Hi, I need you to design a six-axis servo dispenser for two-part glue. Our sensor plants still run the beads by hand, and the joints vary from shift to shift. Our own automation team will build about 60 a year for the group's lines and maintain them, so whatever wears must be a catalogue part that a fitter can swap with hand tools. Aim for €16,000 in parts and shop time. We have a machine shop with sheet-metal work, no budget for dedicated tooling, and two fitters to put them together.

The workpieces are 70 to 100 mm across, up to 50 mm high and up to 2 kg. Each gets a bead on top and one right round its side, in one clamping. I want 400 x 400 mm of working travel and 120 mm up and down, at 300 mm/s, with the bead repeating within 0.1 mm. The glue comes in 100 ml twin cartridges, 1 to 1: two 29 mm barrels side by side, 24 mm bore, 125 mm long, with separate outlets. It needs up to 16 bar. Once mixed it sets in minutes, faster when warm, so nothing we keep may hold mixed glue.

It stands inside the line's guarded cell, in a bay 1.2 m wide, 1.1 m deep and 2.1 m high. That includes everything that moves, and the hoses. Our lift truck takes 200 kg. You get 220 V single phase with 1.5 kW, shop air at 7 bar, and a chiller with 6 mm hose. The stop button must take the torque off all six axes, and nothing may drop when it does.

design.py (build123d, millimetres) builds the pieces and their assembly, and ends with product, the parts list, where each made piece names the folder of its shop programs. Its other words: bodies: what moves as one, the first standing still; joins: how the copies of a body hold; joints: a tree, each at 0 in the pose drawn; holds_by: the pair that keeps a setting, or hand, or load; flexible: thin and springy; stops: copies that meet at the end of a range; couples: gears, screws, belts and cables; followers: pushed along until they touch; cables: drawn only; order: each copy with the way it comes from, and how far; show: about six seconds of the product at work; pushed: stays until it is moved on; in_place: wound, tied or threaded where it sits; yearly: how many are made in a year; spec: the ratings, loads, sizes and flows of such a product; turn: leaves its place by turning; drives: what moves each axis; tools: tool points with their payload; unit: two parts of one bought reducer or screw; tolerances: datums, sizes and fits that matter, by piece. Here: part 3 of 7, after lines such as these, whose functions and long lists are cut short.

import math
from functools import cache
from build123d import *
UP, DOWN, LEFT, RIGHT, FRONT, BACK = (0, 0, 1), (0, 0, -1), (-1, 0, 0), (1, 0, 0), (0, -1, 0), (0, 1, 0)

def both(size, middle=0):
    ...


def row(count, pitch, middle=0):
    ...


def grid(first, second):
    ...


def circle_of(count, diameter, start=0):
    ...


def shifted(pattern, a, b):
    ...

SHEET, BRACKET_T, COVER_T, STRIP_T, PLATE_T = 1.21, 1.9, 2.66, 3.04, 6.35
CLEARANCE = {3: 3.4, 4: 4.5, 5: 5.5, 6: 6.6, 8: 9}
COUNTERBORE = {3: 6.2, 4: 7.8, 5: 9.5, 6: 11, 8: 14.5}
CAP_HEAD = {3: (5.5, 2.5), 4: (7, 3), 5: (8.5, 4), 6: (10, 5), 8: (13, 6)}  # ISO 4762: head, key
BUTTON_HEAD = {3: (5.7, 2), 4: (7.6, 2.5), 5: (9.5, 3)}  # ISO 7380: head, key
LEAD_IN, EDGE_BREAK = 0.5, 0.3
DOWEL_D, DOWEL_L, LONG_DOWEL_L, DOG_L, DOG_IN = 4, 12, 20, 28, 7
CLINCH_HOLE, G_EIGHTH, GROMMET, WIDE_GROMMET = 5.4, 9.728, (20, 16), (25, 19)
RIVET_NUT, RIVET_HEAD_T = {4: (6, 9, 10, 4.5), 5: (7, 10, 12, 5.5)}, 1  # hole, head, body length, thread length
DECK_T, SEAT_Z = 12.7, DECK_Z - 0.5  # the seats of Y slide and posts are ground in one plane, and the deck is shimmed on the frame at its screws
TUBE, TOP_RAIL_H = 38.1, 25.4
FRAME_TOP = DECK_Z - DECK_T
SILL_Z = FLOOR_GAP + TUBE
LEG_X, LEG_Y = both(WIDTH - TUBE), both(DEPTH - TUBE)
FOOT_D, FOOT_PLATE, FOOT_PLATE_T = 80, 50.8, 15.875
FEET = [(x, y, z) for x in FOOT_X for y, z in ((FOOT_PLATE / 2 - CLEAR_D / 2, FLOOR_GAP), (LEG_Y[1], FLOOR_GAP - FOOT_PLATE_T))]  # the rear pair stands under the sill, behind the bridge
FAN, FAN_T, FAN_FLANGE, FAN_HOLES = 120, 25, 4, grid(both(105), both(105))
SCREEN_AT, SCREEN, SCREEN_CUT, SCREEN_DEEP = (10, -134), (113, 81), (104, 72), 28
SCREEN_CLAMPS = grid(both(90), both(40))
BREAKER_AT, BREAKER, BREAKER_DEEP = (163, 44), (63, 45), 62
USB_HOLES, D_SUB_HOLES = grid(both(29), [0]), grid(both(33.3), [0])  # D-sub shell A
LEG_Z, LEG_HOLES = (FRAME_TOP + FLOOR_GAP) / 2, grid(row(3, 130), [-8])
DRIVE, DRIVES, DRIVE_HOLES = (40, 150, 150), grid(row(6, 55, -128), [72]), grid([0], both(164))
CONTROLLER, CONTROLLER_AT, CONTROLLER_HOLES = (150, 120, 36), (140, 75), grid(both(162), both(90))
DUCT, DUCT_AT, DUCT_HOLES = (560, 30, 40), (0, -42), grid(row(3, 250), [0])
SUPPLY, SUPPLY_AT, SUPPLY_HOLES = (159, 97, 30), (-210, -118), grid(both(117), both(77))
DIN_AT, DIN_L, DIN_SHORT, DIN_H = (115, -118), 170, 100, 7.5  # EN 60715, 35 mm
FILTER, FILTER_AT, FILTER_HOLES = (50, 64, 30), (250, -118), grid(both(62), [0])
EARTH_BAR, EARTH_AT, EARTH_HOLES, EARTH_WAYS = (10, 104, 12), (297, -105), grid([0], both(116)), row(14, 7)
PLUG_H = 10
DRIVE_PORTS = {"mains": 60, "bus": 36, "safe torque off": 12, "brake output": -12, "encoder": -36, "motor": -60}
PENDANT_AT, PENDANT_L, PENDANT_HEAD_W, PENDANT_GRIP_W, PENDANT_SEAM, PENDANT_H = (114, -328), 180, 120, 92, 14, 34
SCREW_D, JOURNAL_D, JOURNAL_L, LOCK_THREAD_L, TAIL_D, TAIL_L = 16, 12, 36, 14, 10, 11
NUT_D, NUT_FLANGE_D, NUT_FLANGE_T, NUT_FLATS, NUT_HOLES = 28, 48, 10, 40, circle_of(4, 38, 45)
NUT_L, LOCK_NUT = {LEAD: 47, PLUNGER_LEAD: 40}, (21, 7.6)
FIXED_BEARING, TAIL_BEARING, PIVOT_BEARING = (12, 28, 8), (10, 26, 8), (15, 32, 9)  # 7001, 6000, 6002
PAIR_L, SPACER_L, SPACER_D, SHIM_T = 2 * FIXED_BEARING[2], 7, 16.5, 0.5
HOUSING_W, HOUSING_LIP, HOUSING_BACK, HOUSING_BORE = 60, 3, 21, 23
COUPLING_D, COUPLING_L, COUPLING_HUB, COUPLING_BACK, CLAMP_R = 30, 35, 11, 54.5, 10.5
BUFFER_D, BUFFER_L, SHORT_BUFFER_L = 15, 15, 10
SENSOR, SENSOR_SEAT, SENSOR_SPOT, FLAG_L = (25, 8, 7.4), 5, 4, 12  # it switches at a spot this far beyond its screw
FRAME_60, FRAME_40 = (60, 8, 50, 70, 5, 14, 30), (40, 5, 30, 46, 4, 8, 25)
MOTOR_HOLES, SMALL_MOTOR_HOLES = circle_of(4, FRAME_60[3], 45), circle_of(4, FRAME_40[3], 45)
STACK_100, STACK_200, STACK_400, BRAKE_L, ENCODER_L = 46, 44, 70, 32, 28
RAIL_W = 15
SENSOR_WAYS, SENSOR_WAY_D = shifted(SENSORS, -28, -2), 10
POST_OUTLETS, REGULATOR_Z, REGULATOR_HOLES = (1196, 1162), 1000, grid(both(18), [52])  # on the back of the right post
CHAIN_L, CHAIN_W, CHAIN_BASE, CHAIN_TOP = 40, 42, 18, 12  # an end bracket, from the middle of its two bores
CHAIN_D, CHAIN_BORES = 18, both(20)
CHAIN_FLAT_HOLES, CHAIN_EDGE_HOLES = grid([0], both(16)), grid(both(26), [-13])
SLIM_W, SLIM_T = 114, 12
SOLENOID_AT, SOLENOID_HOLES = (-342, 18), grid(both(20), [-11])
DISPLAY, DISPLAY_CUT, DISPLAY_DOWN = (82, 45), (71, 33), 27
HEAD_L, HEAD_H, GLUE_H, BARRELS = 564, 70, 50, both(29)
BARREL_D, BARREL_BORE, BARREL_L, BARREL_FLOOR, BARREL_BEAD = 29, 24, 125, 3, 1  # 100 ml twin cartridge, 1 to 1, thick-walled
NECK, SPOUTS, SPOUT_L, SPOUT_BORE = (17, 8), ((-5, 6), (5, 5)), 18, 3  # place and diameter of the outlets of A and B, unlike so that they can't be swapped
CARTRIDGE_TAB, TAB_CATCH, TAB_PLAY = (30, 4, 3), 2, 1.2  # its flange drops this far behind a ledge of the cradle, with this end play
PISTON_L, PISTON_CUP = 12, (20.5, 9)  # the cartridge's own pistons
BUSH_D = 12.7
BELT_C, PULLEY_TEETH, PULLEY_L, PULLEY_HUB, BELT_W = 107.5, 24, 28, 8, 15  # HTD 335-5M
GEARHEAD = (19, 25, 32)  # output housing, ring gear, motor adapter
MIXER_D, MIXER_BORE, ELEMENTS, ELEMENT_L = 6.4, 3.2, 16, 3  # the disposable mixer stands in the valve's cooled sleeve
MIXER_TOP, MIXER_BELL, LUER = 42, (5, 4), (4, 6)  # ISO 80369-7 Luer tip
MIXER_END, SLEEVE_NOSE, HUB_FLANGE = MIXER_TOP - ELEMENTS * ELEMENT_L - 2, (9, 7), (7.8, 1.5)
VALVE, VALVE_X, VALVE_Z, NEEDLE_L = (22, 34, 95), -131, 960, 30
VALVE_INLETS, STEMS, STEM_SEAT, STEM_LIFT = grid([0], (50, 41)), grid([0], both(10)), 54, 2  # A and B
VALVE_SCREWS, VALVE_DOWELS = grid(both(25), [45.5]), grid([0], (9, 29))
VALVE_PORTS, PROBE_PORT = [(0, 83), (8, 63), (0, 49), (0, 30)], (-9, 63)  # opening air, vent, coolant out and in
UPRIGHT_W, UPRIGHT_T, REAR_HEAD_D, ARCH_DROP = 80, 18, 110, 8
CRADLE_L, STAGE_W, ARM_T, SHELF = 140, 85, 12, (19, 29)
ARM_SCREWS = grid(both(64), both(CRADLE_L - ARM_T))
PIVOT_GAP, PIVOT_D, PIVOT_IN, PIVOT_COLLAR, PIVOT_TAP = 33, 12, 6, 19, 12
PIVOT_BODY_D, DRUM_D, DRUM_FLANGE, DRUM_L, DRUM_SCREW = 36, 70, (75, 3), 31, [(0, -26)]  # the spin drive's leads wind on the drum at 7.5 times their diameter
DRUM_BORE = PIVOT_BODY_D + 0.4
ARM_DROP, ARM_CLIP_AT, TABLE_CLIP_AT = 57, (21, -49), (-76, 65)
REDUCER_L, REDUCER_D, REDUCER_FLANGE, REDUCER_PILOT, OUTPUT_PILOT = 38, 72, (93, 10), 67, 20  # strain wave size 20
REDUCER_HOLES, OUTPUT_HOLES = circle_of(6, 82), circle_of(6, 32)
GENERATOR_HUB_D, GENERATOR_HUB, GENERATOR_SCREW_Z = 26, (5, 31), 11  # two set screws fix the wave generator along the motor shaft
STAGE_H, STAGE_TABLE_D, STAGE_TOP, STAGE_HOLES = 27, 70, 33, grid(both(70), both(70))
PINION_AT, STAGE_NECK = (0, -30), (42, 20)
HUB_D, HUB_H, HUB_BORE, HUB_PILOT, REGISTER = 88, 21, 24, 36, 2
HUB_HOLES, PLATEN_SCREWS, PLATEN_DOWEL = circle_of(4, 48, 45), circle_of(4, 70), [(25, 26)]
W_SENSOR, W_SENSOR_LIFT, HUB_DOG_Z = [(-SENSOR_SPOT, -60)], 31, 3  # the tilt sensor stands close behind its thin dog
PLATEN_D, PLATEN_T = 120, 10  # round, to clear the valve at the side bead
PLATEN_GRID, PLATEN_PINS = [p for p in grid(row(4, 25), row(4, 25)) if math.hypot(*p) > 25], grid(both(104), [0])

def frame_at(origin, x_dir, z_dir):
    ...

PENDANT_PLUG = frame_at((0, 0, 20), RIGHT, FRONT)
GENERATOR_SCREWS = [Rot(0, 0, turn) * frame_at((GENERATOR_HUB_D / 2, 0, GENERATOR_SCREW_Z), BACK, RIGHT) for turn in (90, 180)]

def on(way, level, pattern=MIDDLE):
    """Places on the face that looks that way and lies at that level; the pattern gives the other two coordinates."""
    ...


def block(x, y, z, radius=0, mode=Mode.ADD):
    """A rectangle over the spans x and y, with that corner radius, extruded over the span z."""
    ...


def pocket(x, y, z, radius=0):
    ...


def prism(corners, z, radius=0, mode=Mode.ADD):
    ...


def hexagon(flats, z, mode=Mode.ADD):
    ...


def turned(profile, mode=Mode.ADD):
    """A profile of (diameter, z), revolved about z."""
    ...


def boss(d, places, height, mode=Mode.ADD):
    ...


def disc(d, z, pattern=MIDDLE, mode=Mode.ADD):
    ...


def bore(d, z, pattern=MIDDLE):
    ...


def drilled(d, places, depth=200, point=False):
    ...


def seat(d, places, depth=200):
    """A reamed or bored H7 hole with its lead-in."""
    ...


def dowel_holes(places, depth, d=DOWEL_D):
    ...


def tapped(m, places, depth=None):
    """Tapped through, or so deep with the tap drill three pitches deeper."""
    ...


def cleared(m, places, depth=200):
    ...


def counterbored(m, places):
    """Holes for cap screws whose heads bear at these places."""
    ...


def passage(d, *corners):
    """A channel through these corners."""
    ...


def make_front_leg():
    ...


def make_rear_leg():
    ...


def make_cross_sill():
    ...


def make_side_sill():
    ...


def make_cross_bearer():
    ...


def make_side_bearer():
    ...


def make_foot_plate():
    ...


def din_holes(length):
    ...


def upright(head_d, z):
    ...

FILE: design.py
@cache
def make_rear_upright():
    with BuildPart() as rear:
        upright(REAR_HEAD_D, (-UPRIGHT_T, 0))
        seat(REDUCER_PILOT, on(UP, 0), 4)
        seat(FRAME_60[2], on(DOWN, -UPRIGHT_T))  # 60 mm servo flange
        tapped(5, on(UP, 0, REDUCER_HOLES))
        tapped(5, on(DOWN, -UPRIGHT_T, MOTOR_HOLES), 9.5)
        tapped(3, on(UP, 0, W_SENSOR), 7)
    return rear.part


def cradle_arm(drop=0):
    if drop:
        block(both(STAGE_W), (-drop, STAGE_W), (0, ARM_T), 10)
    else:
        disc(STAGE_W, (0, ARM_T))
        block(both(STAGE_W), (0, SHELF[0]), (0, ARM_T))
    pocket(both(STAGE_W), (SHELF[0], STAGE_W), (0, ARM_T))
    tapped(5, on(BACK, SHELF[0], [(x, ARM_T / 2) for x, y in ARM_SCREWS if y > 0]), 9)


@cache
def make_front_arm():
    with BuildPart() as arm:
        cradle_arm(ARM_DROP)
        seat(PIVOT_D, on(UP, ARM_T), PIVOT_IN + 0.5)
        cleared(6, on(UP, ARM_T))
        tapped(4, on(UP, ARM_T, [ARM_CLIP_AT, *DRUM_SCREW]))
    return arm.part


@cache
def make_rear_arm():
    with BuildPart() as arm:
        cradle_arm()
        seat(OUTPUT_PILOT, on(DOWN, 0))
        cleared(5, on(UP, ARM_T, OUTPUT_HOLES))
        dowel_holes(on(FRONT, -STAGE_W / 2, [(0, DOWEL_D)]), DOG_IN)
    return arm.part


@cache
def make_pivot_pin():
    with BuildPart() as pin:
        disc(PIVOT_D - 0.02, (-PIVOT_IN, 0))
        disc(PIVOT_BODY_D, (0, DRUM_L))
        disc(PIVOT_COLLAR, (DRUM_L, PIVOT_GAP))
        disc(PIVOT_BEARING[0] + 0.01, (PIVOT_GAP, PIVOT_GAP + PIVOT_BEARING[2] + 1))
        ends = pin.edges().filter_by(GeomType.CIRCLE).sort_by(Axis.Z)
        chamfer([ends[0], ends[-1]], LEAD_IN)
        tapped(6, on(DOWN, -PIVOT_IN), PIVOT_TAP)
    return pin.part


@cache
def make_cable_drum():
    with BuildPart() as drum:
        disc(DRUM_D, (0, DRUM_L))
        disc(DRUM_FLANGE[0], (DRUM_L - DRUM_FLANGE[1], DRUM_L))
        seat(DRUM_BORE, on(DOWN, 0))
        counterbored(4, on(UP, 5, DRUM_SCREW))
    return drum.part


@cache
def make_cradle_shelf():
    t = SHELF[1] - SHELF[0]
    with BuildPart() as shelf:
        block(both(STAGE_W), both(CRADLE_L), (-t, 0))
        pocket(*(both(STAGE_NECK[0] + 4, c) for c in PINION_AT), (-t, 0), 7)
        counterbored(5, on(UP, -5.5, ARM_SCREWS))
        tapped(5, on(UP, 0, STAGE_HOLES))
    return shelf.part


@cache
def make_platen_hub():
    with BuildPart() as hub:
        disc(HUB_D, (-REGISTER, HUB_H))
        disc(HUB_PILOT - 0.04, (HUB_H, HUB_H + REGISTER))
        chamfer(hub.edges().sort_by(Axis.Z)[-1], LEAD_IN)
        drilled(HUB_BORE, on(DOWN, -REGISTER))
        seat(STAGE_TABLE_D, on(DOWN, -REGISTER), REGISTER)
        counterbored(4, on(UP, 13, HUB_HOLES))
        tapped(5, on(UP, HUB_H, PLATEN_SCREWS), 9)
        dowel_holes(on(UP, HUB_H, PLATEN_DOWEL), DOWEL_L / 2)
        dowel_holes(on(LEFT, -HUB_D / 2, [(0, HUB_DOG_Z)]), DOG_IN)
    return hub.part


@cache
def make_platen():
    with BuildPart() as platen:
        disc(PLATEN_D, (0, PLATEN_T))
        seat(HUB_PILOT, on(DOWN, 0), REGISTER + 0.5)
        dowel_holes(on(DOWN, 0, PLATEN_DOWEL), DOWEL_L / 2 + 0.5)
        seat(5, on(UP, PLATEN_T, PLATEN_PINS))
        counterbored(5, on(UP, 4.5, PLATEN_SCREWS))
        tapped(5, on(UP, PLATEN_T, PLATEN_GRID))
    return platen.part


# Standard parts

def shank(m, length):
    tip = min(0.12 * m, 0.6)
    return [(0, -length), (m - 2 * tip, -length), (m, tip - length), (m, 0)]


@cache
def cap_screw(m, length):
    head, key = CAP_HEAD[m]
    with BuildPart() as screw:
        turned(shank(m, length) + [(head, 0), (head, 0.9 * m), (0.9 * head, m), (0, m)])
        hexagon(key, (0.45 * m, m), Mode.SUBTRACT)
    return screw.part


@cache
def button_screw(m, length):
    (head, key), high = BUTTON_HEAD[m], 0.55 * m
    with BuildPart() as screw:
        with BuildSketch(Plane.XZ):
            with BuildLine():
                Polyline((0.21 * head, high), (0, high), *[(d / 2, z) for d, z in shank(m, length)], (head / 2, 0), (head / 2, 0.15 * high))
                RadiusArc((0.21 * head, high), (head / 2, 0.15 * high), 0.6 * head)
            make_face()
        revolve(axis=Axis.Z)
        hexagon(key, (0.4 * high, high), Mode.SUBTRACT)
    return screw.part


@cache
def countersunk_screw(m, length):
    with BuildPart() as screw:
        turned(shank(m, length)[:-1] + [(m, -0.62 * m), (2.24 * m, 0), (0, 0)])
        hexagon(BUTTON_HEAD[m][1], (-0.4 * m, 0), Mode.SUBTRACT)
    return screw.part


@cache
def set_screw(m, length):
    with BuildPart() as screw:
        turned(shank(m, length) + [(0, 0)])
        hexagon(m / 2, (-2, 0), Mode.SUBTRACT)
    return screw.part


@cache
def hex_nut(m, flats, height):
    with BuildPart() as nut:
        hexagon(flats, (0, height))
        turned([(m, 0), (flats, 0), (1.2 * flats, 0.24 * height), (1.2 * flats, 0.76 * height), (flats, height), (m, height)], Mode.INTERSECT)
    return nut.part


@cache
def dowel(length):
    with BuildPart() as pin:
        disc(DOWEL_D, (0, length))
        chamfer(pin.edges().filter_by(GeomType.CIRCLE), 0.4)
    return pin.part


@cache
def washer(hole, d, t):
    with BuildPart() as ring:
        disc(d, (0, t))
        bore(hole, (0, t))
    return ring.part


@cache
def rivet_nut(m):  # drawn without the collar that setting folds behind the wall
    hole, head, length, threaded = RIVET_NUT[m]
    with BuildPart() as nut:
        turned([(m, -length), (hole - 0.8, -length), (hole, 0.4 - length), (hole, 0), (head, 0), (head, RIVET_HEAD_T), (m + 0.6, RIVET_HEAD_T), (m + 0.6, threaded - length), (m, threaded - length)])
    return nut.part


@cache
def make_lock_nut():
    d, height = LOCK_NUT
    with BuildPart() as nut:
        turned([(JOURNAL_D, 0), (d - 3, 0), (d, -1), (d, -height), (JOURNAL_D, -height)])
        with PolarLocations(d / 2, 4):
            Box(3, 3, 2 * height, mode=Mode.SUBTRACT)
    return nut.part


@cache
def standoff(length):
    with BuildPart() as post:
        hexagon(5.5, (0, length))
        disc(3, (-6, 0))
        bore(3, (length - 6, length))
    return post.part


@cache
def grommet(size, wall):
    hole, inside = size
    with BuildPart() as ring:
        turned([(inside, -2), (hole + 4, -2), (hole + 5, 0), (hole, 0), (hole, wall), (hole + 3, wall), (hole, wall + 2), (inside, wall + 2)])
    return ring.part


def raceway(size, play):
    land, middle = 0.68 * size[0] + 0.32 * size[1] + play, size[2] / 2
    return [(land, size[2]), (land, middle + 1.5), (land - 2, middle + 0.5), (land - 2, middle - 0.5), (land, middle - 1.5), (land, 0)]


@cache
def inner_ring(size):
    with BuildPart() as ring:
        turned([(size[0], 0), (size[0], size[2]), *raceway(size, 0)])
    return ring.part


@cache
def outer_ring(size):  # with its balls and seals
    with BuildPart() as ring:
        turned([(size[1], 0), (size[1], size[2]), *raceway(size, 0.06)])
    return ring.part


@cache
def make_bearing_shim():  # peeled until the outer rings are just clamped
    with BuildPart() as shim:
        disc(FIXED_BEARING[1] - 0.1, (0, SHIM_T))
        bore(HOUSING_BORE, (0, SHIM_T))
    return shim.part


@cache
def make_circlip():  # DIN 471, 10 x 1
    with BuildPart() as clip:
        disc(13.2, (0, 1))
        block((4, 7.4), both(7), (0, 1), 1)
        bore(9.6, (0, 1))
        pocket((0, 9), both(1.5), (0, 1))
    return clip.part


@cache
def make_clinch_nut():
    with BuildPart() as nut:
        turned([(4, -0.9), (CLINCH_HOLE, -0.9), (CLINCH_HOLE, 0), (7.9, 0), (7.9, 2), (4, 2)])
    return nut.part


@cache
def make_long_standoff():
    with BuildPart() as standoff:
        hexagon(7, (1, BREAKER_DEEP - 1))
        bore(4, (1, 11))
        bore(4, (BREAKER_DEEP - 11, BREAKER_DEEP))
    return standoff.part


@cache
def make_deck_bush():
    with BuildPart() as bush:
        turned([(26, -DECK_T), (30, -DECK_T), (30, 0), (46, 0), (44, 3), (28, 3), (26, 1)])
    return bush.part


@cache
def make_lead_bush():
    with BuildPart() as bush:
        turned([(8, SLIM_T + 1), (9, SLIM_T + 1), (SENSOR_WAY_D, SLIM_T), (SENSOR_WAY_D, 0), (13, 0), (13, -1.5), (10, -1.5), (8, -0.5)])
    return bush.part


@cache
def make_chain_end():
    with BuildPart() as end:
        block(both(CHAIN_L), both(CHAIN_W), (-CHAIN_BASE, CHAIN_TOP))
        drilled(CHAIN_D + 0.4, on(RIGHT, CHAIN_L / 2, grid(CHAIN_BORES, [0])))
        drilled(4, on(FRONT, -CHAIN_W / 2, CHAIN_EDGE_HOLES) + on(DOWN, -CHAIN_BASE, CHAIN_FLAT_HOLES), 8)
    return end.part


@cache
def make_levelling_foot():
    with BuildPart() as foot:
        turned([(0, 8), (FOOT_D, 8), (FOOT_D, 15), (34, 36), (16, 36), (16, 124), (14, 125), (0, 125)])
        hexagon(24, (36, 50))
    return foot.part


@cache
def make_foot_pad():
    with BuildPart() as pad:
        turned([(0, 0), (FOOT_D - 4, 0), (FOOT_D - 1, 8), (0, 8)])
    return pad.part


# Bought drive parts

def rail_section(size, length, play=0, mode=Mode.ADD):
    w, n, h = RAIL_W / 2 + play, size[1] / 2 + play, size[0]
    half = [(w, -play), (w, 0.45 * h), (n, 0.58 * h), (n, 0.68 * h), (w, 0.8 * h), (w, h + play)]
    with BuildSketch(Plane.YZ) as section:
        Polygon(*half, *[(-y, z) for y, z in reversed(half)], align=None)
    extrude(section.sketch, length / 2, both=True, mode=mode)


@cache
def profile_rail(size, length):
    height, _, m, pitch, sink = size
    holes = grid(row((length - 12) // pitch + 1, pitch), [0])
    with BuildPart() as rail:
        rail_section(size, length)
        bore(m + 0.5, (0, height), holes)
        bore(CAP_HEAD[m][0] + 0.5, (height - sink, height), holes)
    return rail.part


@cache
def rail_block(rail, size):
    height, gap, width, length, steel, holes, deep = size
    with BuildPart() as runner:
        block(both(steel), both(width), (gap, height))
        block(both(length), both(width - 1), (gap, height - 1))  # end caps and wipers
        rail_section(rail, length, 0.05, Mode.SUBTRACT)
        bore(rail[2], (height - deep, height), grid(*map(both, holes)))
    return runner.part


@cache
def ball_screw(length, drive_end=15, flat=False):
    """From the shoulder that seats on the fixed bearings."""
    tip, groove = -JOURNAL_L - drive_end, length + TAIL_BEARING[2]
    with BuildPart() as screw:
        turned([(0, tip), (TAIL_D - 1, tip), (TAIL_D, tip + 0.5), (TAIL_D, -JOURNAL_L), (JOURNAL_D, -JOURNAL_L), (JOURNAL_D, 0), (SCREW_D - 1.6, 0), (SCREW_D, 0.8),
                (SCREW_D, length - 0.8), (SCREW_D - 1.6, length), (TAIL_D, length), (TAIL_D, groove), (9.6, groove), (9.6, groove + 1.1), (TAIL_D, groove + 1.1),
                (TAIL_D, length + TAIL_L - 0.5), (TAIL_D - 1, length + TAIL_L), (0, length + TAIL_L)])
        if flat:
            pocket(both(TAIL_D), (TAIL_D / 2 - 1, TAIL_D), (tip, -JOURNAL_L - 1))
    return screw.part


@cache
def ball_nut(lead):
    body = NUT_L[lead]
    with BuildPart() as nut:
        disc(NUT_FLANGE_D, (0, NUT_FLANGE_T))
        block(both(NUT_FLANGE_D), both(NUT_FLATS), (0, NUT_FLANGE_T), mode=Mode.INTERSECT)
        turned([(0, -body), (NUT_D - 1.6, -body), (NUT_D, 0.8 - body), (NUT_D, 0), (0, 0)])
        bore(CLEARANCE[5], (0, NUT_FLANGE_T), NUT_HOLES + circle_of(2, 38))
        bore(SCREW_D, (-body, NUT_FLANGE_T))
    return nut.part


@cache
def rubber_buffer(length):
    with BuildPart() as buffer:
        turned([(0, -6), (4, -6), (4, 0), (BUFFER_D, 0), (BUFFER_D - 2, length), (0, length)])
    return buffer.part


def coupling_jaws(angles, z, mode=Mode.ADD):
    with BuildSketch(Plane.XY.offset(z[0])) as jaws:
        for angle in angles:
            Rectangle(COUPLING_D, 7, rotation=angle)
        Circle(COUPLING_D / 2, mode=Mode.INTERSECT)
        Circle(9, mode=Mode.SUBTRACT)
    extrude(jaws.sketch, z[1] - z[0], mode=mode)


@cache
def coupling_hub(shaft, side):
    """One slit hub of a jaw coupling, on that side of its middle."""
    inner = COUPLING_L / 2 - COUPLING_HUB
    z, clamp = sorted((side * inner, side * COUPLING_L / 2)), [(CLAMP_R, side * (COUPLING_L - COUPLING_HUB) / 2)]
    with BuildPart() as hub:
        disc(COUPLING_D, z)
        bore(shaft, z)
        pocket((0, COUPLING_D), both(1), z)
        drilled(3, on(BACK, 0, clamp))
        cleared(3, on(BACK, 4, clamp), 4)
        boss(COUNTERBORE[3], on(BACK, 4, clamp), COUPLING_D, Mode.SUBTRACT)
        coupling_jaws([45 * side], sorted((side * inner, side * (1 - inner))))
    return hub.part


@cache
def make_coupling_spider():
    z = both(COUPLING_L - 2 * COUPLING_HUB)
    with BuildPart() as spider:
        disc(COUPLING_D - 0.5, z)
        bore(15, z)
        coupling_jaws([45, -45], z, Mode.SUBTRACT)
    return spider.part


def motor_body(size, z):
    """The square section of a servo, with its corners fluted for the screws."""
    side, flute = size[0], size[3] / math.sqrt(2) - CAP_HEAD[size[4]][0] - 1.5
    block(both(side), both(flute), z, 2)
    block(both(flute), both(side), z, 2)


@cache
def motor_flange(size):  # with the front bearing and the shaft seal
    side, t, pilot, circle, m, shaft, _ = size
    with BuildPart() as front:
        block(both(side), both(side), (-t, 0), 4)
        turned([(0, 0), (pilot - 0.02, 0), (pilot - 0.02, 2), (pilot - 1, 2.5), (0, 2.5)])
        bore(CLEARANCE[m], (-t, 0), circle_of(4, circle, 45))
        bore(shaft + 0.06, (-t, 3))
    return front.part


@cache
def motor_stator(size, stack):
    side, t = size[:2]
    with BuildPart() as stator:
        motor_body(size, (-t - stack, -t))
        bore(side / 2, (-t - stack, -t))
        block((side / 2, side / 2 + 11), (2, 14), (-t - stack, -t - stack + 18), 2)  # power plug
    return stator.part


@cache
def motor_brake(stack, size=FRAME_60):
    top = -size[1] - stack
    with BuildPart() as brake:
        motor_body(size, (top - BRAKE_L, top))
        bore(size[5] + 0.06, (top - BRAKE_L, top))
        bore(0.7 * size[0] + 2, (top - 10, top - 6))  # room of the friction disc
    return brake.part


@cache
def motor_encoder(size, length):  # with the rear bearing
    side, top = size[0], -size[1] - length
    with BuildPart() as cap:
        motor_body(size, (top - ENCODER_L, top))
        chamfer(cap.edges().group_by(Axis.Z)[0], 1.5)
        bore(size[5] + 0.06, (top - 10, top))
        bore(0.65 * side, (top - ENCODER_L + 3, top - 10))
        block((side / 2, side / 2 + 11), (-14, -2), (top - 22, top - 4), 2)  # encoder plug
        drilled(2, on(RIGHT, side / 2 + 11, [(-8, top - 18)]), side / 2 + 6)  # way of its cores
    return cap.part


def shaft_key(size, z, mode=Mode.ADD):  # DIN 6885
    width, proud = {14: (5, 2), 8: (3, 1.2)}[size[5]]
    block((0, size[5] / 2 + proud + (0.2 if mode == Mode.SUBTRACT else 0)), both(width), z, mode=mode)


@cache
def motor_rotor(size, stack, brake=0, keyed=False):
    side, t, shaft, out = size[0], size[1], size[5], size[6]
    back = -t - stack - brake
    with BuildPart() as rotor:
        disc(shaft, (back - 14, out))
        chamfer(rotor.edges().sort_by(Axis.Z)[-1], LEAD_IN)
        disc(side / 2 - 1, (-t - stack + 0.1, -t - 0.1))  # magnets
        disc(0.55 * side, (back - 15, back - 14))  # code disc
        if brake:
            disc(0.7 * side, (-t - stack - 9.8, -t - stack - 6.2))
        if keyed:
            shaft_key(size, (out - 18, out - 2))
    return rotor.part


def keyed_bore(size, z):
    bore(size[5] + 0.02, z)
    shaft_key(size, z, Mode.SUBTRACT)


@cache
def make_gearhead_housing():
    with BuildPart() as housing:
        block(both(62), both(62), (-GEARHEAD[0], 0), 5)
        disc(FRAME_60[2], (0, 3))
        bore(17.06, (-GEARHEAD[0], 3))
        bore(5, (-12, 0), MOTOR_HOLES)
    return housing.part


@cache
def make_gearhead_ring():
    with BuildPart() as gear:
        disc(60, (-sum(GEARHEAD[:2]), -GEARHEAD[0]))
        bore(48, (-sum(GEARHEAD[:2]), -GEARHEAD[0]))
    return gear.part


@cache
def make_gearhead_adapter():
    with BuildPart() as adapter:
        block(both(62), both(62), (0, GEARHEAD[2]), 5)
        bore(24.06, (0, GEARHEAD[2]))
        bore(30.06, (22.97, 29.03))
        seat(FRAME_60[2], on(DOWN, 0), 4)
        bore(5, (0, 12), MOTOR_HOLES)
    return adapter.part


@cache
def make_gearhead_sun():
    with BuildPart() as sun:
        disc(24, (6, GEARHEAD[2] + 1))
        disc(30, (23, 29))  # input bearing
        disc(12, (GEARHEAD[2], GEARHEAD[2] + 15))
        keyed_bore(FRAME_60, (6, 31))
    return sun.part


@cache
def make_gearhead_carrier():
    with BuildPart() as carrier:
        turned([(0, 35), (13, 35), (14, 34.5), (14, 5), (17, 5), (17, -GEARHEAD[0] - 0.1), (46, -GEARHEAD[0] - 0.1), (46, -GEARHEAD[0] - 9), (0, -GEARHEAD[0] - 9)])
        disc(17.6, (-GEARHEAD[0] - 22, -GEARHEAD[0] - 9), circle_of(3, 30))  # planets
        pocket(both(14), (6, 14), (8, 35))
    return carrier.part


@cache
def pulley(shaft):  # HTD 5M
    tips = PULLEY_TEETH * 5 / math.pi - 1.14
    with BuildPart() as wheel:
        disc(tips, (PULLEY_HUB, PULLEY_L))
        bore(3.1, (PULLEY_HUB, PULLEY_L), circle_of(PULLEY_TEETH, tips - 1.2))
        disc(42, (PULLEY_HUB, PULLEY_HUB + 1.5))
        disc(42, (PULLEY_L - 1.5, PULLEY_L))
        disc(27, (0, PULLEY_HUB))
        bore(shaft + 0.02, (0, PULLEY_L))
        drilled(5, on(BACK, 14, [(0, PULLEY_HUB / 2)]), 14)
    return wheel.part


@cache
def make_belt():  # drawn without its teeth
    tips = PULLEY_TEETH * 5 / math.pi - 1.14
    with BuildPart() as belt:
        with BuildSketch():
            SlotCenterToCenter(BELT_C, tips + 3.5)
            SlotCenterToCenter(BELT_C, tips, mode=Mode.SUBTRACT)
        extrude(amount=BELT_W / 2, both=True)
    return belt.part


@cache
def make_rod_bush():
    with BuildPart() as bush:
        turned([(9.6, -1.2), (17.5, -1.2), (17.5, 0), (BUSH_D, 0), (BUSH_D, 11), (BUSH_D - 1, 11.5), (9.6, 11.5)])
    return bush.part


@cache
def make_circular_spline():  # with the outer ring and lip seal of the crossed roller bearing
    with BuildPart() as housing:
        turned([(52, -3.5), (REDUCER_PILOT - 1, -3.5), (REDUCER_PILOT - 0.02, -3), (REDUCER_PILOT - 0.02, 0), (REDUCER_FLANGE[0], 0), REDUCER_FLANGE, (REDUCER_D, REDUCER_FLANGE[1]),
                (REDUCER_D, REDUCER_L - 1.5), (54.06, REDUCER_L - 1.5), (54.06, 33), (60.06, 30), (54.06, 27), (54.06, 10), (52, 10)])
        bore(CLEARANCE[5], (0, REDUCER_FLANGE[1]), REDUCER_HOLES)
    return housing.part

@cache
def make_flexspline():  # with the output flange, which is the bearing's inner ring
    with BuildPart() as cup:
        turned([(50, -2), (51.6, -2), (51.6, 24), (54, 24), (54, 27), (60, 30), (54, 33), (54, REDUCER_L), (OUTPUT_PILOT - 0.02, REDUCER_L), (OUTPUT_PILOT - 0.02, REDUCER_L + 3), (0, REDUCER_L + 3), (0, 24), (50, 24)])
        bore(5, (REDUCER_L - 10, REDUCER_L), OUTPUT_HOLES)
    return cup.part


@cache
def make_wave_generator():
    with BuildPart() as generator:
        disc(GENERATOR_HUB_D, GENERATOR_HUB)
        disc(49.6, (UPRIGHT_T - 1, UPRIGHT_T + 8))
        keyed_bore(FRAME_60, GENERATOR_HUB)
        drilled(5, GENERATOR_SCREWS, GENERATOR_HUB_D / 2)
    return generator.part


@cache
def make_stage_housing():
    neck, drop = STAGE_NECK
    with BuildPart() as housing:
        block(both(STAGE_W), both(STAGE_W), (0, STAGE_H), 5)
        block(*(both(neck, c) for c in PINION_AT), (-drop, 0), 4)
        turned([(0, 7), (56.06, 7), (56.06, 18), (62.06, 21), (56.06, 24), (56.06, STAGE_H), (0, STAGE_H)], Mode.SUBTRACT)
        bore(16.06, (-drop, 6.6), [PINION_AT])
        bore(7, (6, 16), [PINION_AT])
        seat(FRAME_40[2], on(DOWN, -drop, [PINION_AT]), 3)
        bore(4, (-drop, 10 - drop), shifted(SMALL_MOTOR_HOLES, *PINION_AT))
        counterbored(5, on(UP, 21, STAGE_HOLES))
    return housing.part


@cache
def make_stage_home_sensor():  # a light barrier, through whose slot the hub's dog passes
    tip, level = DOG_IN - DOG_L - HUB_D / 2, STAGE_TOP + HUB_DOG_Z
    with BuildPart() as fork:
        block(both(26), (tip - 6, -STAGE_W / 2), (13, STAGE_H))
        block(both(26), (tip - 6, tip + 12), (STAGE_H, level + 6))
        pocket(both(26), (tip - 2, 0), both(DOWEL_D + 2, level))
    return fork.part


@cache
def make_stage_table():  # ring gear, inner ring of the crossed roller bearing and output face
    with BuildPart() as table:
        turned([(28, 8), (54, 8), (54, 17), (56, 17), (56, 18), (62, 21), (56, 24), (56, STAGE_H + 0.5), (STAGE_TABLE_D - 0.02, STAGE_H + 0.5), (STAGE_TABLE_D - 0.02, STAGE_TOP), (28, STAGE_TOP)])
        bore(4, (STAGE_TOP - 8.5, STAGE_TOP), HUB_HOLES)
    return table.part


@cache
def make_stage_pinion():
    with BuildPart() as pinion:
        disc(16, (4, 26.5))
        disc(5.6, (26.5, 35))
        keyed_bore(FRAME_40, (4, 25.5))
    return pinion.part


@cache
def make_sensor():  # ordered with its sensing spot on the top or on the side, whichever faces its flag
    with BuildPart() as sensor:
        block((8 - SENSOR[0], 8), both(SENSOR[1]), (0, SENSOR[2]), 1)
        bore(3.2, (0, SENSOR[2]))
        bore(6.2, (SENSOR_SEAT, SENSOR[2]))
    return sensor.part


# Glue and air

@cache
def make_cartridge():
    barrels = grid(BARRELS, [0])
    with BuildPart() as cartridge:
        block(both(6), both(8), (-BARREL_L, 0))
        for barrel in barrels:
            disc(BARREL_D, (-BARREL_L, 0), [barrel])
        block(both(CARTRIDGE_TAB[0]), (-BARREL_D / 2 - CARTRIDGE_TAB[1], BARREL_D / 2 - 0.5), (-BARREL_L, CARTRIDGE_TAB[2] - BARREL_L), 2)
        disc(NECK[0], (-BARREL_FLOOR, NECK[1]))
        for y, d in SPOUTS:
            disc(d, (0, SPOUT_L), [(y, 0)])
        chamfer(cartridge.edges().group_by(Axis.Z)[-1], 0.7)
        bore(BARREL_BORE, (BARREL_BEAD - BARREL_L, -BARREL_FLOOR), barrels)
        bore(BARREL_BORE - 0.6, (-BARREL_L, -BARREL_FLOOR), barrels)  # a bead keeps the pistons in
        bore(SPOUT_BORE, (-BARREL_FLOOR, SPOUT_L), [(y, 0) for y, _ in SPOUTS])
    return cartridge.part


@cache
def make_cartridge_piston():  # its two sealing lips are drawn as they lie in the barrel
    (cup, deep), lip, waist = PISTON_CUP, BARREL_BORE - 0.04, BARREL_BORE - 1
    with BuildPart() as piston:
        turned([(0, deep), (cup, deep), (cup, 1), (cup + 1, 0), (lip, 0), (lip, 2), (waist, 3), (waist, PISTON_L - 3), (lip, PISTON_L - 2), (lip, PISTON_L), (0, PISTON_L)])
    return piston.part


@cache
def make_static_mixer():  # the tapers of bell and tip are drawn straight and the helical elements flat
    mouth, tip = MIXER_TOP + MIXER_BELL[1] - 0.5, MIXER_END - LUER[1]
    with BuildPart() as mixer:
        turned([(MIXER_BELL[0], mouth), (MIXER_D, mouth), (MIXER_D, MIXER_END), (LUER[0], MIXER_END), (LUER[0], tip), (2.2, tip), (2.2, MIXER_END),
                (MIXER_BORE, MIXER_END + 1), (MIXER_BORE, MIXER_TOP), (MIXER_BELL[0], MIXER_TOP)])
        with Locations(*[Pos(0, 0, z) * Rot(0, 0, 90 * k) for k, z in enumerate(row(ELEMENTS, -ELEMENT_L, (MIXER_TOP + MIXER_END) / 2))]):
            Box(0.4, MIXER_BORE + 1, ELEMENT_L)
    return mixer.part


@cache
def make_valve_body():  # air lifts a piston and its two needles off their seats, a spring shuts them; A and B stay apart to the end of the spigot
    face, chamber, spigot = VALVE[0] / 2, STEM_SEAT + 4, (MIXER_TOP, MIXER_TOP + MIXER_BELL[1])
    with BuildPart() as body:
        block(both(VALVE[0]), both(VALVE[1]), (0, VALVE[2]), 2)
        disc(SLEEVE_NOSE[0], (-SLEEVE_NOSE[1], 0))
        seat(MIXER_D + 0.1, on(DOWN, -SLEEVE_NOSE[1]), SLEEVE_NOSE[1] + spigot[1])
        turned([(0, spigot[0]), (MIXER_BELL[0] - 0.6, spigot[0]), (MIXER_BELL[0], spigot[0] + 0.5), (MIXER_BELL[0], spigot[1]), (0, spigot[1])])
        bore(5.5, (STEM_SEAT, STEM_SEAT + 8), STEMS)
        bore(3.06, (STEM_SEAT, 72), STEMS)
        bore(16.06, (72, 89 + STEM_LIFT))
        for (_, z), (_, y) in zip(VALVE_INLETS, STEMS):
            passage(2.5, (face, 0, z), (7.5, 0, z), (6, y, z + 3), (6, y, chamber), (0, y, chamber))
            passage(1.5, (0, y, STEM_SEAT), (0, y, STEM_SEAT - 3), (0, y / 5, spigot[1] + 1), (0, y / 5, spigot[0]))
        drilled(7.4, on(RIGHT, face, VALVE_INLETS), 1.2)
        cleared(4, on(LEFT, -face, VALVE_SCREWS))
        seat(DOWEL_D + 0.05, on(RIGHT, face, VALVE_DOWELS), DOWEL_L / 2 + 0.5)
        drilled(5, on(LEFT, -face, [*VALVE_PORTS, PROBE_PORT]), 5)
        bore(3, (VALVE_PORTS[3][1], VALVE_PORTS[2][1]), [(-6, 0)])  # coolant passage beside the mixer
    return body.part


@cache
def make_valve_stem():
    with BuildPart() as stem:
        disc(16, (86, 89))
        disc(3, (STEM_SEAT, 86), STEMS)
    return stem.part


@cache
def make_needle():  # Luer hub with half an inch of steel tube
    top, tip = MIXER_END - 0.5, MIXER_END - LUER[1]
    with BuildPart() as needle:
        turned([(LUER[0], top), (HUB_FLANGE[0], top), (HUB_FLANGE[0], top - HUB_FLANGE[1]), (6, top - HUB_FLANGE[1]), (6, tip - 1), (3, tip - 3), (1.3, tip - 3), (1.3, -NEEDLE_L),
                (0.85, -NEEDLE_L), (0.85, tip - 2), (2.2, tip), (LUER[0], tip)])
    return needle.part


@cache
def make_mixer_nut():  # turned by hand, it draws needle, mixer and spigot together and centres the needle's hub
    shoulder = MIXER_END - 0.5 - HUB_FLANGE[1]
    with BuildPart() as nut:
        turned([(SLEEVE_NOSE[0], -1.5), (12, -1.5), (12, shoulder - 1), (9, shoulder - 3), (6.05, shoulder - 3), (6.05, shoulder), (SLEEVE_NOSE[0], shoulder)])
        bore(1.2, (shoulder - 3, 0), circle_of(12, 12.4))
    return nut.part


@cache
def make_temperature_probe():
    with BuildPart() as probe:
        disc(5, (-4, 10))
        hexagon(8, (0, 4))
    return probe.part


@cache
def o_ring(inside, cord):
    with BuildPart() as seal:
        Torus((inside + cord) / 2, cord / 2)
    return seal.part


@cache
def push_fitting(stud, length):
    with BuildPart() as fitting:
        turned([(2.5, -length), (stud, -length), (stud, 0), (11.8, 0), (11.8, 16.5), (9, 16.5), (9, 18), (11.8, 18), (11.8, 19), (6, 19), (6, 5), (2.5, 5)])
        hexagon(12, (0, 4))
        bore(2.5, (0, 4))
    return fitting.part


@cache
def make_push_elbow():
    with BuildPart() as elbow:
        disc(G_EIGHTH, (-6, 0))
        hexagon(13, (0, 5))
        disc(12, (5, 22))
        boss(11.8, on(BACK, 0, [(0, 15)]), 18)
        bore(4, (-6, 16))
        drilled(6, on(BACK, 18, [(0, 15)]), 18)
    return elbow.part


@cache
def make_bulkhead_union():
    with BuildPart() as union:
        disc(14, (0, 16))
        hexagon(17, (-4, 0))
        disc(11.8, (-8, 20))
        bore(4, (-8, 20))
    return union.part


@cache
def make_chiller_socket():
    with BuildPart() as socket:
        disc(14, (0, 13))
        hexagon(17, (-3, 0))
        disc(10, (-8, 0))
        bore(10, (4, 13))
    return socket.part


@cache
def make_solenoid_body():
    with BuildPart() as body:
        block((-38, 30), both(35), (0, 22), 2)
        pocket((-31, -30), (16.5, 17.5), (0, 22))  # seam of the end cap
        boss(7, on(BACK, 17.5, [(18, 11)]), 2)  # manual override
        bore(3.3, (0, 22), SOLENOID_HOLES)
        drilled(G_EIGHTH, on(BACK, 17.5, [(-6, 11)]) + on(FRONT, -17.5, [(0, 11)]), 8)
    return body.part


@cache
def make_solenoid_coil():
    with BuildPart() as coil:
        block((30, 54), both(32), (1, 21), 2)
        block((54, 84), both(28), (0.5, 22), 3)
        block((56, 82), (-40, -14), (1, 21), 3)  # plug
        boss(6, on(BACK, 16, [(44, 11)]), 1)  # lamp
        boss(14, on(RIGHT, 84, [(0, 11)]), 6)
    return coil.part


@cache
def make_air_regulator():
    with BuildPart() as regulator:
        block(both(40), (-20, 58), (0, 2), 3)
        block(both(40), both(40), (2, 42), 4)
        boss(30, on(FRONT, -20, [(0, 22)]), 62)  # filter bowl
        boss(26, on(BACK, 20, [(0, 22)]), 24)  # knob
        disc(38, (42, 58))  # gauge
        block((-19, -7), (20, 40), (2, 9), 1)  # pressure switch
        bore(CLEARANCE[4], (0, 2), REGULATOR_HOLES)
    return regulator.part


# Bought electrics

def footed_case(size, holes, foot=3):
    """A case on a base whose ears take M4 screws."""
    block(both(max(size[0], 2 * holes[-1][0] + 10)), both(max(size[1], 2 * holes[-1][1] + 10)), (0, foot), 2)
    block(both(size[0]), both(size[1]), (foot, size[2]), 2)
    bore(CLEARANCE[4], (0, foot), holes)


@cache
def make_servo_drive():
    with BuildPart() as drive:
        footed_case(DRIVE, DRIVE_HOLES)
        for y in DRIVE_PORTS.values():
            block(both(16), both(19, y), (DRIVE[2], DRIVE[2] + PLUG_H), 2)
        for z in row(7, 12, 55):  # cooling fins
            pocket((DRIVE[0] / 2 - 8, DRIVE[0]), both(DRIVE[1]), both(8, z))
    return drive.part


@cache
def make_motion_controller():
    with BuildPart() as controller:
        footed_case(CONTROLLER, CONTROLLER_HOLES)
        for y in both(90):
            block(both(130), both(14, y), (CONTROLLER[2], CONTROLLER[2] + PLUG_H), 1)
    return controller.part


@cache
def make_mains_filter():
    with BuildPart() as mains_filter:
        footed_case(FILTER, FILTER_HOLES)
        for y in both(46):
            block(both(36), both(12, y), (FILTER[2], FILTER[2] + PLUG_H), 1)
    return mains_filter.part


@cache
def make_earth_bar():
    with BuildPart() as bar:
        footed_case(EARTH_BAR, EARTH_HOLES)
        bore(4.5, (EARTH_BAR[2] - 2, EARTH_BAR[2]), grid([0], EARTH_WAYS))
    return bar.part


@cache
def make_power_supply():
    with BuildPart() as supply:
        block(both(SUPPLY[0]), both(SUPPLY[1]), (0, SUPPLY[2]), 1)
        pocket((SUPPLY[0] / 2 - 17, SUPPLY[0]), both(SUPPLY[1] - 20), (18, SUPPLY[2]))  # terminals
        bore(3, (0, 5), SUPPLY_HOLES)
    return supply.part


@cache
def make_wire_duct():
    with BuildPart() as duct:
        block(both(DUCT[0]), both(DUCT[1]), (0, DUCT[2]))
        pocket(both(DUCT[0]), both(DUCT[1] - 3), (3, DUCT[2]))
        with Locations(*[(x, 0, DUCT[2]) for x in row(27, 20)]):
            Box(8, DUCT[1], 60, mode=Mode.SUBTRACT)
        bore(CLEARANCE[4], (0, 3), DUCT_HOLES)
    return duct.part


@cache
def din_rail(length):
    with BuildPart() as rail:
        block(both(length), both(27), (0, DIN_H))
        block(both(length), both(35), (DIN_H - 1, DIN_H))
        pocket(both(length), both(25), (1, DIN_H))
        bore(CLEARANCE[4], (0, 1), din_holes(length))
    return rail.part


@cache
def din_unit(width, height, shoulder, nose, poles):
    """A modular device whose foot clips round a 35 mm rail; z is measured from under the rail."""
    with BuildPart() as unit:
        block(both(width), both(height), (4, shoulder), 1)
        block(both(width), both(min(45, height / 2 + 5)), (shoulder, nose))
        pocket(both(width), both(33.8), (0, DIN_H))
        pocket(both(width), both(35), (DIN_H - 1, DIN_H))
        bore(4.5, (shoulder - 2, shoulder), grid(row(poles, width / poles), both(height - 14)))
    return unit.part


@cache
def make_breaker_lever():
    with BuildPart() as lever:
        block((-28, 4), (-16, -4), (0, 9), 2)
        block((9, 17), (3, 11), (0, 2), 1)  # test button
    return lever.part


@cache
def make_fan():  # it blows along z
    with BuildPart() as fan:
        for z in (0, FAN_T - FAN_FLANGE):
            block(both(FAN), both(FAN), (z, z + FAN_FLANGE), 6)
        disc(FAN - 1, (0, FAN_T))
        bore(FAN - 4.4, (0, FAN_T))
        block(both(FAN - 2), both(5), (FAN_T - 3, FAN_T))
        disc(42, (3, FAN_T))
        with Locations(*[Rot(0, 0, 360 * k / 7) * Pos(37, 0, 12) * Rot(30, 0, 0) for k in range(7)]):
            Box(38, 24, 1.2)
        bore(4.3, (0, FAN_T), FAN_HOLES)
    return fan.part


@cache
def panel_socket(body, mouth, pitch, proud):
    """A socket whose tapped flange lies behind the panel and whose shell looks through it."""
    with BuildPart() as socket:
        block(both(pitch + 8), both(body[1] + 4), (0, 6), 2)
        block(both(body[0]), both(body[1]), (-SHEET - proud, body[2]), 2)
        pocket(both(mouth[0]), both(mouth[1]), (-SHEET - proud, mouth[2]), 1)
        bore(3, (0, 6), grid(both(pitch), [0]))
    return socket.part


@cache
def make_pendant_plug():  # D-sub hood with two thumb screws
    with BuildPart() as plug:
        with BuildSketch(Plane.XZ):
            Polygon((-19, 0), (19, 0), (19, 14), (7, 30), (-7, 30), (-19, 14), align=None)
        extrude(amount=7.5, both=True)
        fillet(plug.edges().filter_by(Axis.Y), 2)
        disc(10, (30, 36))
        disc(6, (14, 32), D_SUB_HOLES)
        block(both(24), both(7), (-7, 0), 1)
    return plug.part


@cache
def make_touch_screen():
    with BuildPart() as screen:
        block(*map(both, SCREEN), (-5, 0), 3)
        chamfer(screen.edges().group_by(Axis.Z)[0], 1.5)
        block(both(SCREEN_CUT[0] - 1), both(SCREEN_CUT[1] - 1), (0, SCREEN_DEEP))
        pocket(both(84), both(56), (-5, -3))
        disc(3, (-5.5, -5), grid(row(3, 8, 34), [-32]))  # status lamps
        bore(3, (SCREEN_DEEP - 6, SCREEN_DEEP), SCREEN_CLAMPS)
    return screen.part


@cache
def make_screen_clamp():
    edge = SCREEN_CUT[0] / 2
    with BuildPart() as clamp:
        block((edge - 12, edge + 4), both(52), (SCREEN_DEEP, SCREEN_DEEP + 2))
        block((edge + 2, edge + 4), both(52), (SHEET, SCREEN_DEEP))
        cleared(3, on(UP, SCREEN_DEEP + 2, SCREEN_CLAMPS[2:]))
    return clamp.part


@cache
def pane(width, height):
    with BuildPart() as glass:
        block(both(width), both(height), (0, 1))
    return glass.part


@cache
def make_thermostat():
    w, h = DISPLAY_CUT[0] - 0.4, DISPLAY_CUT[1] - 0.4
    with BuildPart() as display:
        block(*map(both, DISPLAY), (-4, 0), 2)
        block(both(w), both(h), (0, 60))
        pocket(both(34), both(18), (-4, -2.5))
        pocket(both(36), both(20), (-3.5, -2.5))
        disc(7, (-5, -4), grid(both(54), both(16)))
    return display.part


@cache
def make_thermostat_clip():
    w, h = DISPLAY_CUT[0] - 0.4, DISPLAY_CUT[1] - 0.4
    with BuildPart() as clip:
        block(both(w + 6), both(h + 6), (SHEET, 12), 2)
        pocket(both(w), both(h), (0, 12))
    return clip.part


def pendant_shell(z):
    head, grip = PENDANT_HEAD_W / 2, PENDANT_GRIP_W / 2
    half = [(grip - 12, 0), (grip + 2, 36), (grip - 2, 92), (head, 118), (head, PENDANT_L)]
    prism(half + [(-x, y) for x, y in reversed(half)], z, 20)


@cache
def make_pendant_back():
    with BuildPart() as back:
        pendant_shell((0, PENDANT_SEAM))
        fillet(back.edges().group_by(Axis.Z)[0], 7)
    return back.part


@cache
def make_pendant_front():
    with BuildPart() as front:
        pendant_shell((PENDANT_SEAM, PENDANT_H))
        fillet(front.edges().group_by(Axis.Z)[-1], 8)
        pocket(both(80), both(42, 144), (PENDANT_H - 2, PENDANT_H))
        add(make_pendant_plug().moved(PENDANT_PLUG), mode=Mode.SUBTRACT)
    return front.part


@cache
def make_pendant_keys():
    with BuildPart() as keys:
        with BuildSketch(Plane.XY.offset(PENDANT_H)):
            with Locations(*grid(row(4, 16), row(3, 14, 42)), *grid(row(5, 14.5), row(3, 14, 96))):
                RectangleRounded(11, 10, 2)
        extrude(amount=1.5)
    return keys.part


@cache
def push_button(thread, bezel, cap):
    with BuildPart() as button:
        turned([(0, -30), (thread - 3, -30), (thread - 3, -14), (thread, -14), (thread, 0), (bezel, 0), (bezel, 1), (bezel - 2, 2), (bezel - 5, 2), (bezel - 5, cap - 1), (bezel - 8, cap), (0, cap)])
    return button.part


@cache
def make_stop_body():
    with BuildPart() as body:
        turned([(0, -20), (22, -20), (22, 0), (34, 0), (34, 11), (29, 14), (0, 14)])
    return body.part


@cache
def make_stop_head():
    with BuildPart() as head:
        disc(32, (21, 37))
        fillet(head.edges().sort_by(Axis.Z)[-1], 7)
        disc(20, (14, 21))
    return head.part


@cache
def make_stop_contacts():
    with BuildPart() as contacts:
        block(both(28), both(38), (-47, -14), 2)
        bore(22, (-20, -14))
    return contacts.part


@cache
def make_toothed_washer():
    with BuildPart() as washer:
        disc(8, (0, 0.5))
        bore(4.3, (0, 0.5))
        bore(1.4, (0, 0.5), circle_of(8, 7.6))
    return washer.part


@cache
def make_cable_tie():
    with BuildPart() as tie:
        disc(17, both(3.6))
        block((6, 12), both(5), both(5), 1)
        bore(15, both(5))
    return tie.part


@cache
def make_earth_lug():
    with BuildPart() as lug:
        disc(9, (0, 1))
        block(both(5), (-16, 0), (0, 1))
        block(both(5), (-16, -8), (0, 5))
        bore(4.3, (0, 1))
    return lug.part


P_CLIP_NYLON_D = 12  # diameter of the cable or bundle that it holds
P_CLIP_NYLON_W = 10  # width of the band
P_CLIP_NYLON_T = 1.2  # thickness of the band
P_CLIP_NYLON_BEND = 1  # inner radius of the upper leg's bend
P_CLIP_NYLON_HOLE = 4.4  # screw hole
P_CLIP_NYLON_HX = 14.0  # from the cable's axis to the screw
P_CLIP_NYLON_END = 19.0  # from the cable's axis to the legs' end


def make_p_clip_nylon_band():
    r, b = P_CLIP_NYLON_D / 2 + P_CLIP_NYLON_T / 2, P_CLIP_NYLON_BEND + P_CLIP_NYLON_T / 2  # to the middle of the band: the loop, the upper leg's bend
    zl, zu = r + P_CLIP_NYLON_T / 2, 1.5 * P_CLIP_NYLON_T + 0.2
    fall = math.asin((zl - zu - b) / (r + b))
    xb = (r + b) * math.cos(fall)
    deg = math.degrees(fall)
    with BuildPart() as band:
        with BuildLine(Plane.XZ) as path:
            Line((P_CLIP_NYLON_END, P_CLIP_NYLON_T / 2), (0, P_CLIP_NYLON_T / 2))
            CenterArc((0, zl), r, -90, -270 - deg)
            CenterArc((xb, zu + b), b, 180 - deg, 90 + deg)
            Line((xb, zu), (P_CLIP_NYLON_END, zu))
        with BuildSketch(Plane(origin=(P_CLIP_NYLON_END, 0, P_CLIP_NYLON_T / 2), x_dir=(0, 1, 0), z_dir=(-1, 0, 0))):
            Rectangle(P_CLIP_NYLON_W, P_CLIP_NYLON_T)
        sweep(path=path.line)
        with Locations((P_CLIP_NYLON_HX, 0)):
            Cylinder(P_CLIP_NYLON_HOLE / 2, 10, mode=Mode.SUBTRACT)
        fillet(band.edges().filter_by(Axis.Z).group_by(Axis.X)[-1], 0.4 * P_CLIP_NYLON_W)  # the legs' rounded ends
    return band.part


IEC_INLET_W = 50  # overall width
IEC_INLET_H = 24  # overall height
IEC_INLET_CORE = 31  # width of the flange without its screw lugs
IEC_INLET_T = 3  # flange thickness
IEC_INLET_CUT_W = 27.5  # cut-out width
IEC_INLET_CUT_H = 20  # cut-out height
IEC_INLET_CUT_R = 2  # largest corner radius of the cut-out
IEC_INLET_SCREWS = [-20, 20]  # screws from the middle, along x; none if it snaps in
IEC_INLET_SCREW = 3.4  # screw hole, countersunk for M3
IEC_INLET_CLIPS = []  # sides with a snap, -1 and 1; none if it is screwed
IEC_INLET_PANEL = 5  # panel thickness (snap-in: exact, screwed: the most)
IEC_INLET_INLET_Y = 0  # middle of the inlet above the middle of the cut-out
IEC_INLET_FUSE_Y = []  # middle of the fuse drawer; none without a fuse
IEC_INLET_BEHIND = 16  # depth of the body behind the panel's outside
IEC_INLET_TAB = 6.3  # tab width, 0.8 thick
IEC_INLET_TAB_L = 8  # tab length


def make_iec_inlet_inlet():
    floor = IEC_INLET_T - 16.5  # the pins stand on it
    with BuildPart() as inlet:
        with BuildSketch():
            RectangleRounded(IEC_INLET_CORE, IEC_INLET_H, 2)
            for x in IEC_INLET_SCREWS:
                with Locations((x, 0)):
                    Circle(IEC_INLET_W / 2 - abs(x))
            make_hull()
        extrude(amount=IEC_INLET_T)
        with BuildSketch():
            RectangleRounded(IEC_INLET_CUT_W - 0.4, IEC_INLET_CUT_H - 0.4, IEC_INLET_CUT_R + 0.3)
        extrude(amount=-IEC_INLET_BEHIND)
        with BuildSketch(Plane.XY.offset(IEC_INLET_T)):
            with Locations((0, IEC_INLET_INLET_Y)):
                Polygon((-12.3, -8.3), (12.3, -8.3), (12.3, 3.3), (7.3, 8.3), (-7.3, 8.3), (-12.3, 3.3), align=None)
        extrude(amount=-16.5, mode=Mode.SUBTRACT)
        with Locations((-7, IEC_INLET_INLET_Y - 2, floor - 0.5), (7, IEC_INLET_INLET_Y - 2, floor - 0.5), (0, IEC_INLET_INLET_Y + 2, floor - 0.5)):
            Box(2, 4, 15.5, align=(Align.CENTER, Align.CENTER, Align.MIN))
        with Locations((-7, IEC_INLET_INLET_Y - 2, -IEC_INLET_BEHIND), (7, IEC_INLET_INLET_Y - 2, -IEC_INLET_BEHIND), (0, IEC_INLET_INLET_Y + 2, -IEC_INLET_BEHIND)):
            Box(0.8, IEC_INLET_TAB, 2 * IEC_INLET_TAB_L)
        for x in IEC_INLET_SCREWS:
            with Locations((x, 0, IEC_INLET_T)):
                CounterSinkHole(IEC_INLET_SCREW / 2, 3.2)
        for side in IEC_INLET_CLIPS:  # snaps that spring out behind the panel
            with BuildSketch(Plane.XZ):
                Polygon((side * (IEC_INLET_CUT_W / 2 - 0.5), -IEC_INLET_PANEL - 0.1), (side * (IEC_INLET_CUT_W / 2 + 1), -IEC_INLET_PANEL - 0.1), (side * (IEC_INLET_CUT_W / 2 - 0.5), -IEC_INLET_PANEL - 7), align=None)
            extrude(amount=4, both=True)
        for y in IEC_INLET_FUSE_Y:
            with BuildSketch(Plane.XY.offset(IEC_INLET_T)):
                with Locations((0, y)):
                    Rectangle(24, 8)
                    Rectangle(23, 7, mode=Mode.SUBTRACT)
                with Locations((0, y + 3)):
                    Rectangle(7, 2)  # notch to pull the drawer out
            extrude(amount=-1.5, mode=Mode.SUBTRACT)
    return inlet.part


WELD_STUD_M = 4  # thread, major diameter
WELD_STUD_PITCH = 0.7  # thread pitch
WELD_STUD_L = 8  # length from the sheet, flange included
WELD_STUD_FLANGE = 5.5  # flange diameter
WELD_STUD_H = 1  # flange thickness, 0.7 to 1.4


def make_weld_stud_stud():
    up = (Align.CENTER, Align.CENTER, Align.MIN)
    with BuildPart() as stud:
        Cylinder(WELD_STUD_FLANGE / 2, WELD_STUD_H, align=up)
        chamfer(stud.edges().group_by(Axis.Z)[-1], 0.25 * WELD_STUD_H)
        Cylinder(WELD_STUD_M / 2 - 0.33 * WELD_STUD_PITCH, 2, align=up)  # plain neck, where the rolled thread runs out
        with Locations((0, 0, 2)):
            Cylinder(WELD_STUD_M / 2, WELD_STUD_L - 2, align=up)  # the thread, at its major diameter
        chamfer(stud.edges().group_by(Axis.Z)[-1], 0.6 * WELD_STUD_PITCH)
    return stud.part


if __name__ == "__main__":
    assembly = Compound(children=[
        # Cabinet
        *[frame_at((x, LEG_Y[0], LEG_Z), UP, LEFT) * make_front_leg() for x in LEG_X],  # Front leg
        *[Pos(x, LEG_Y[1], LEG_Z) * Rot(0, turn, 0) * make_rear_leg() for x, turn in zip(LEG_X, (-90, 90))],  # Rear leg
        *[Rot(0, 0, turn) * Pos(0, LEG_Y[1], SILL_Z - TUBE / 2) * make_cross_sill() for turn in (180, 0)],  # Cross sill
        *[Pos(x, 0, SILL_Z - TUBE / 2) * Rot(0, 0, turn) * make_side_sill() for x, turn in zip(LEG_X, (90, 270))],  # Side sill
        *[Pos(x, y, z + FOOT_PLATE_T / 2) * make_foot_plate() for x, y, z in FEET],  # Foot plate
        *[Pos(0, y, FRAME_TOP - TOP_RAIL_H / 2) * make_cross_bearer() for y in LEG_Y],  # Cross bearer
        *[Pos(x, 0, FRAME_TOP - TOP_RAIL_H / 2) * Rot(0, 0, 90) * make_side_bearer() for x in LEG_X],  # Side bearer
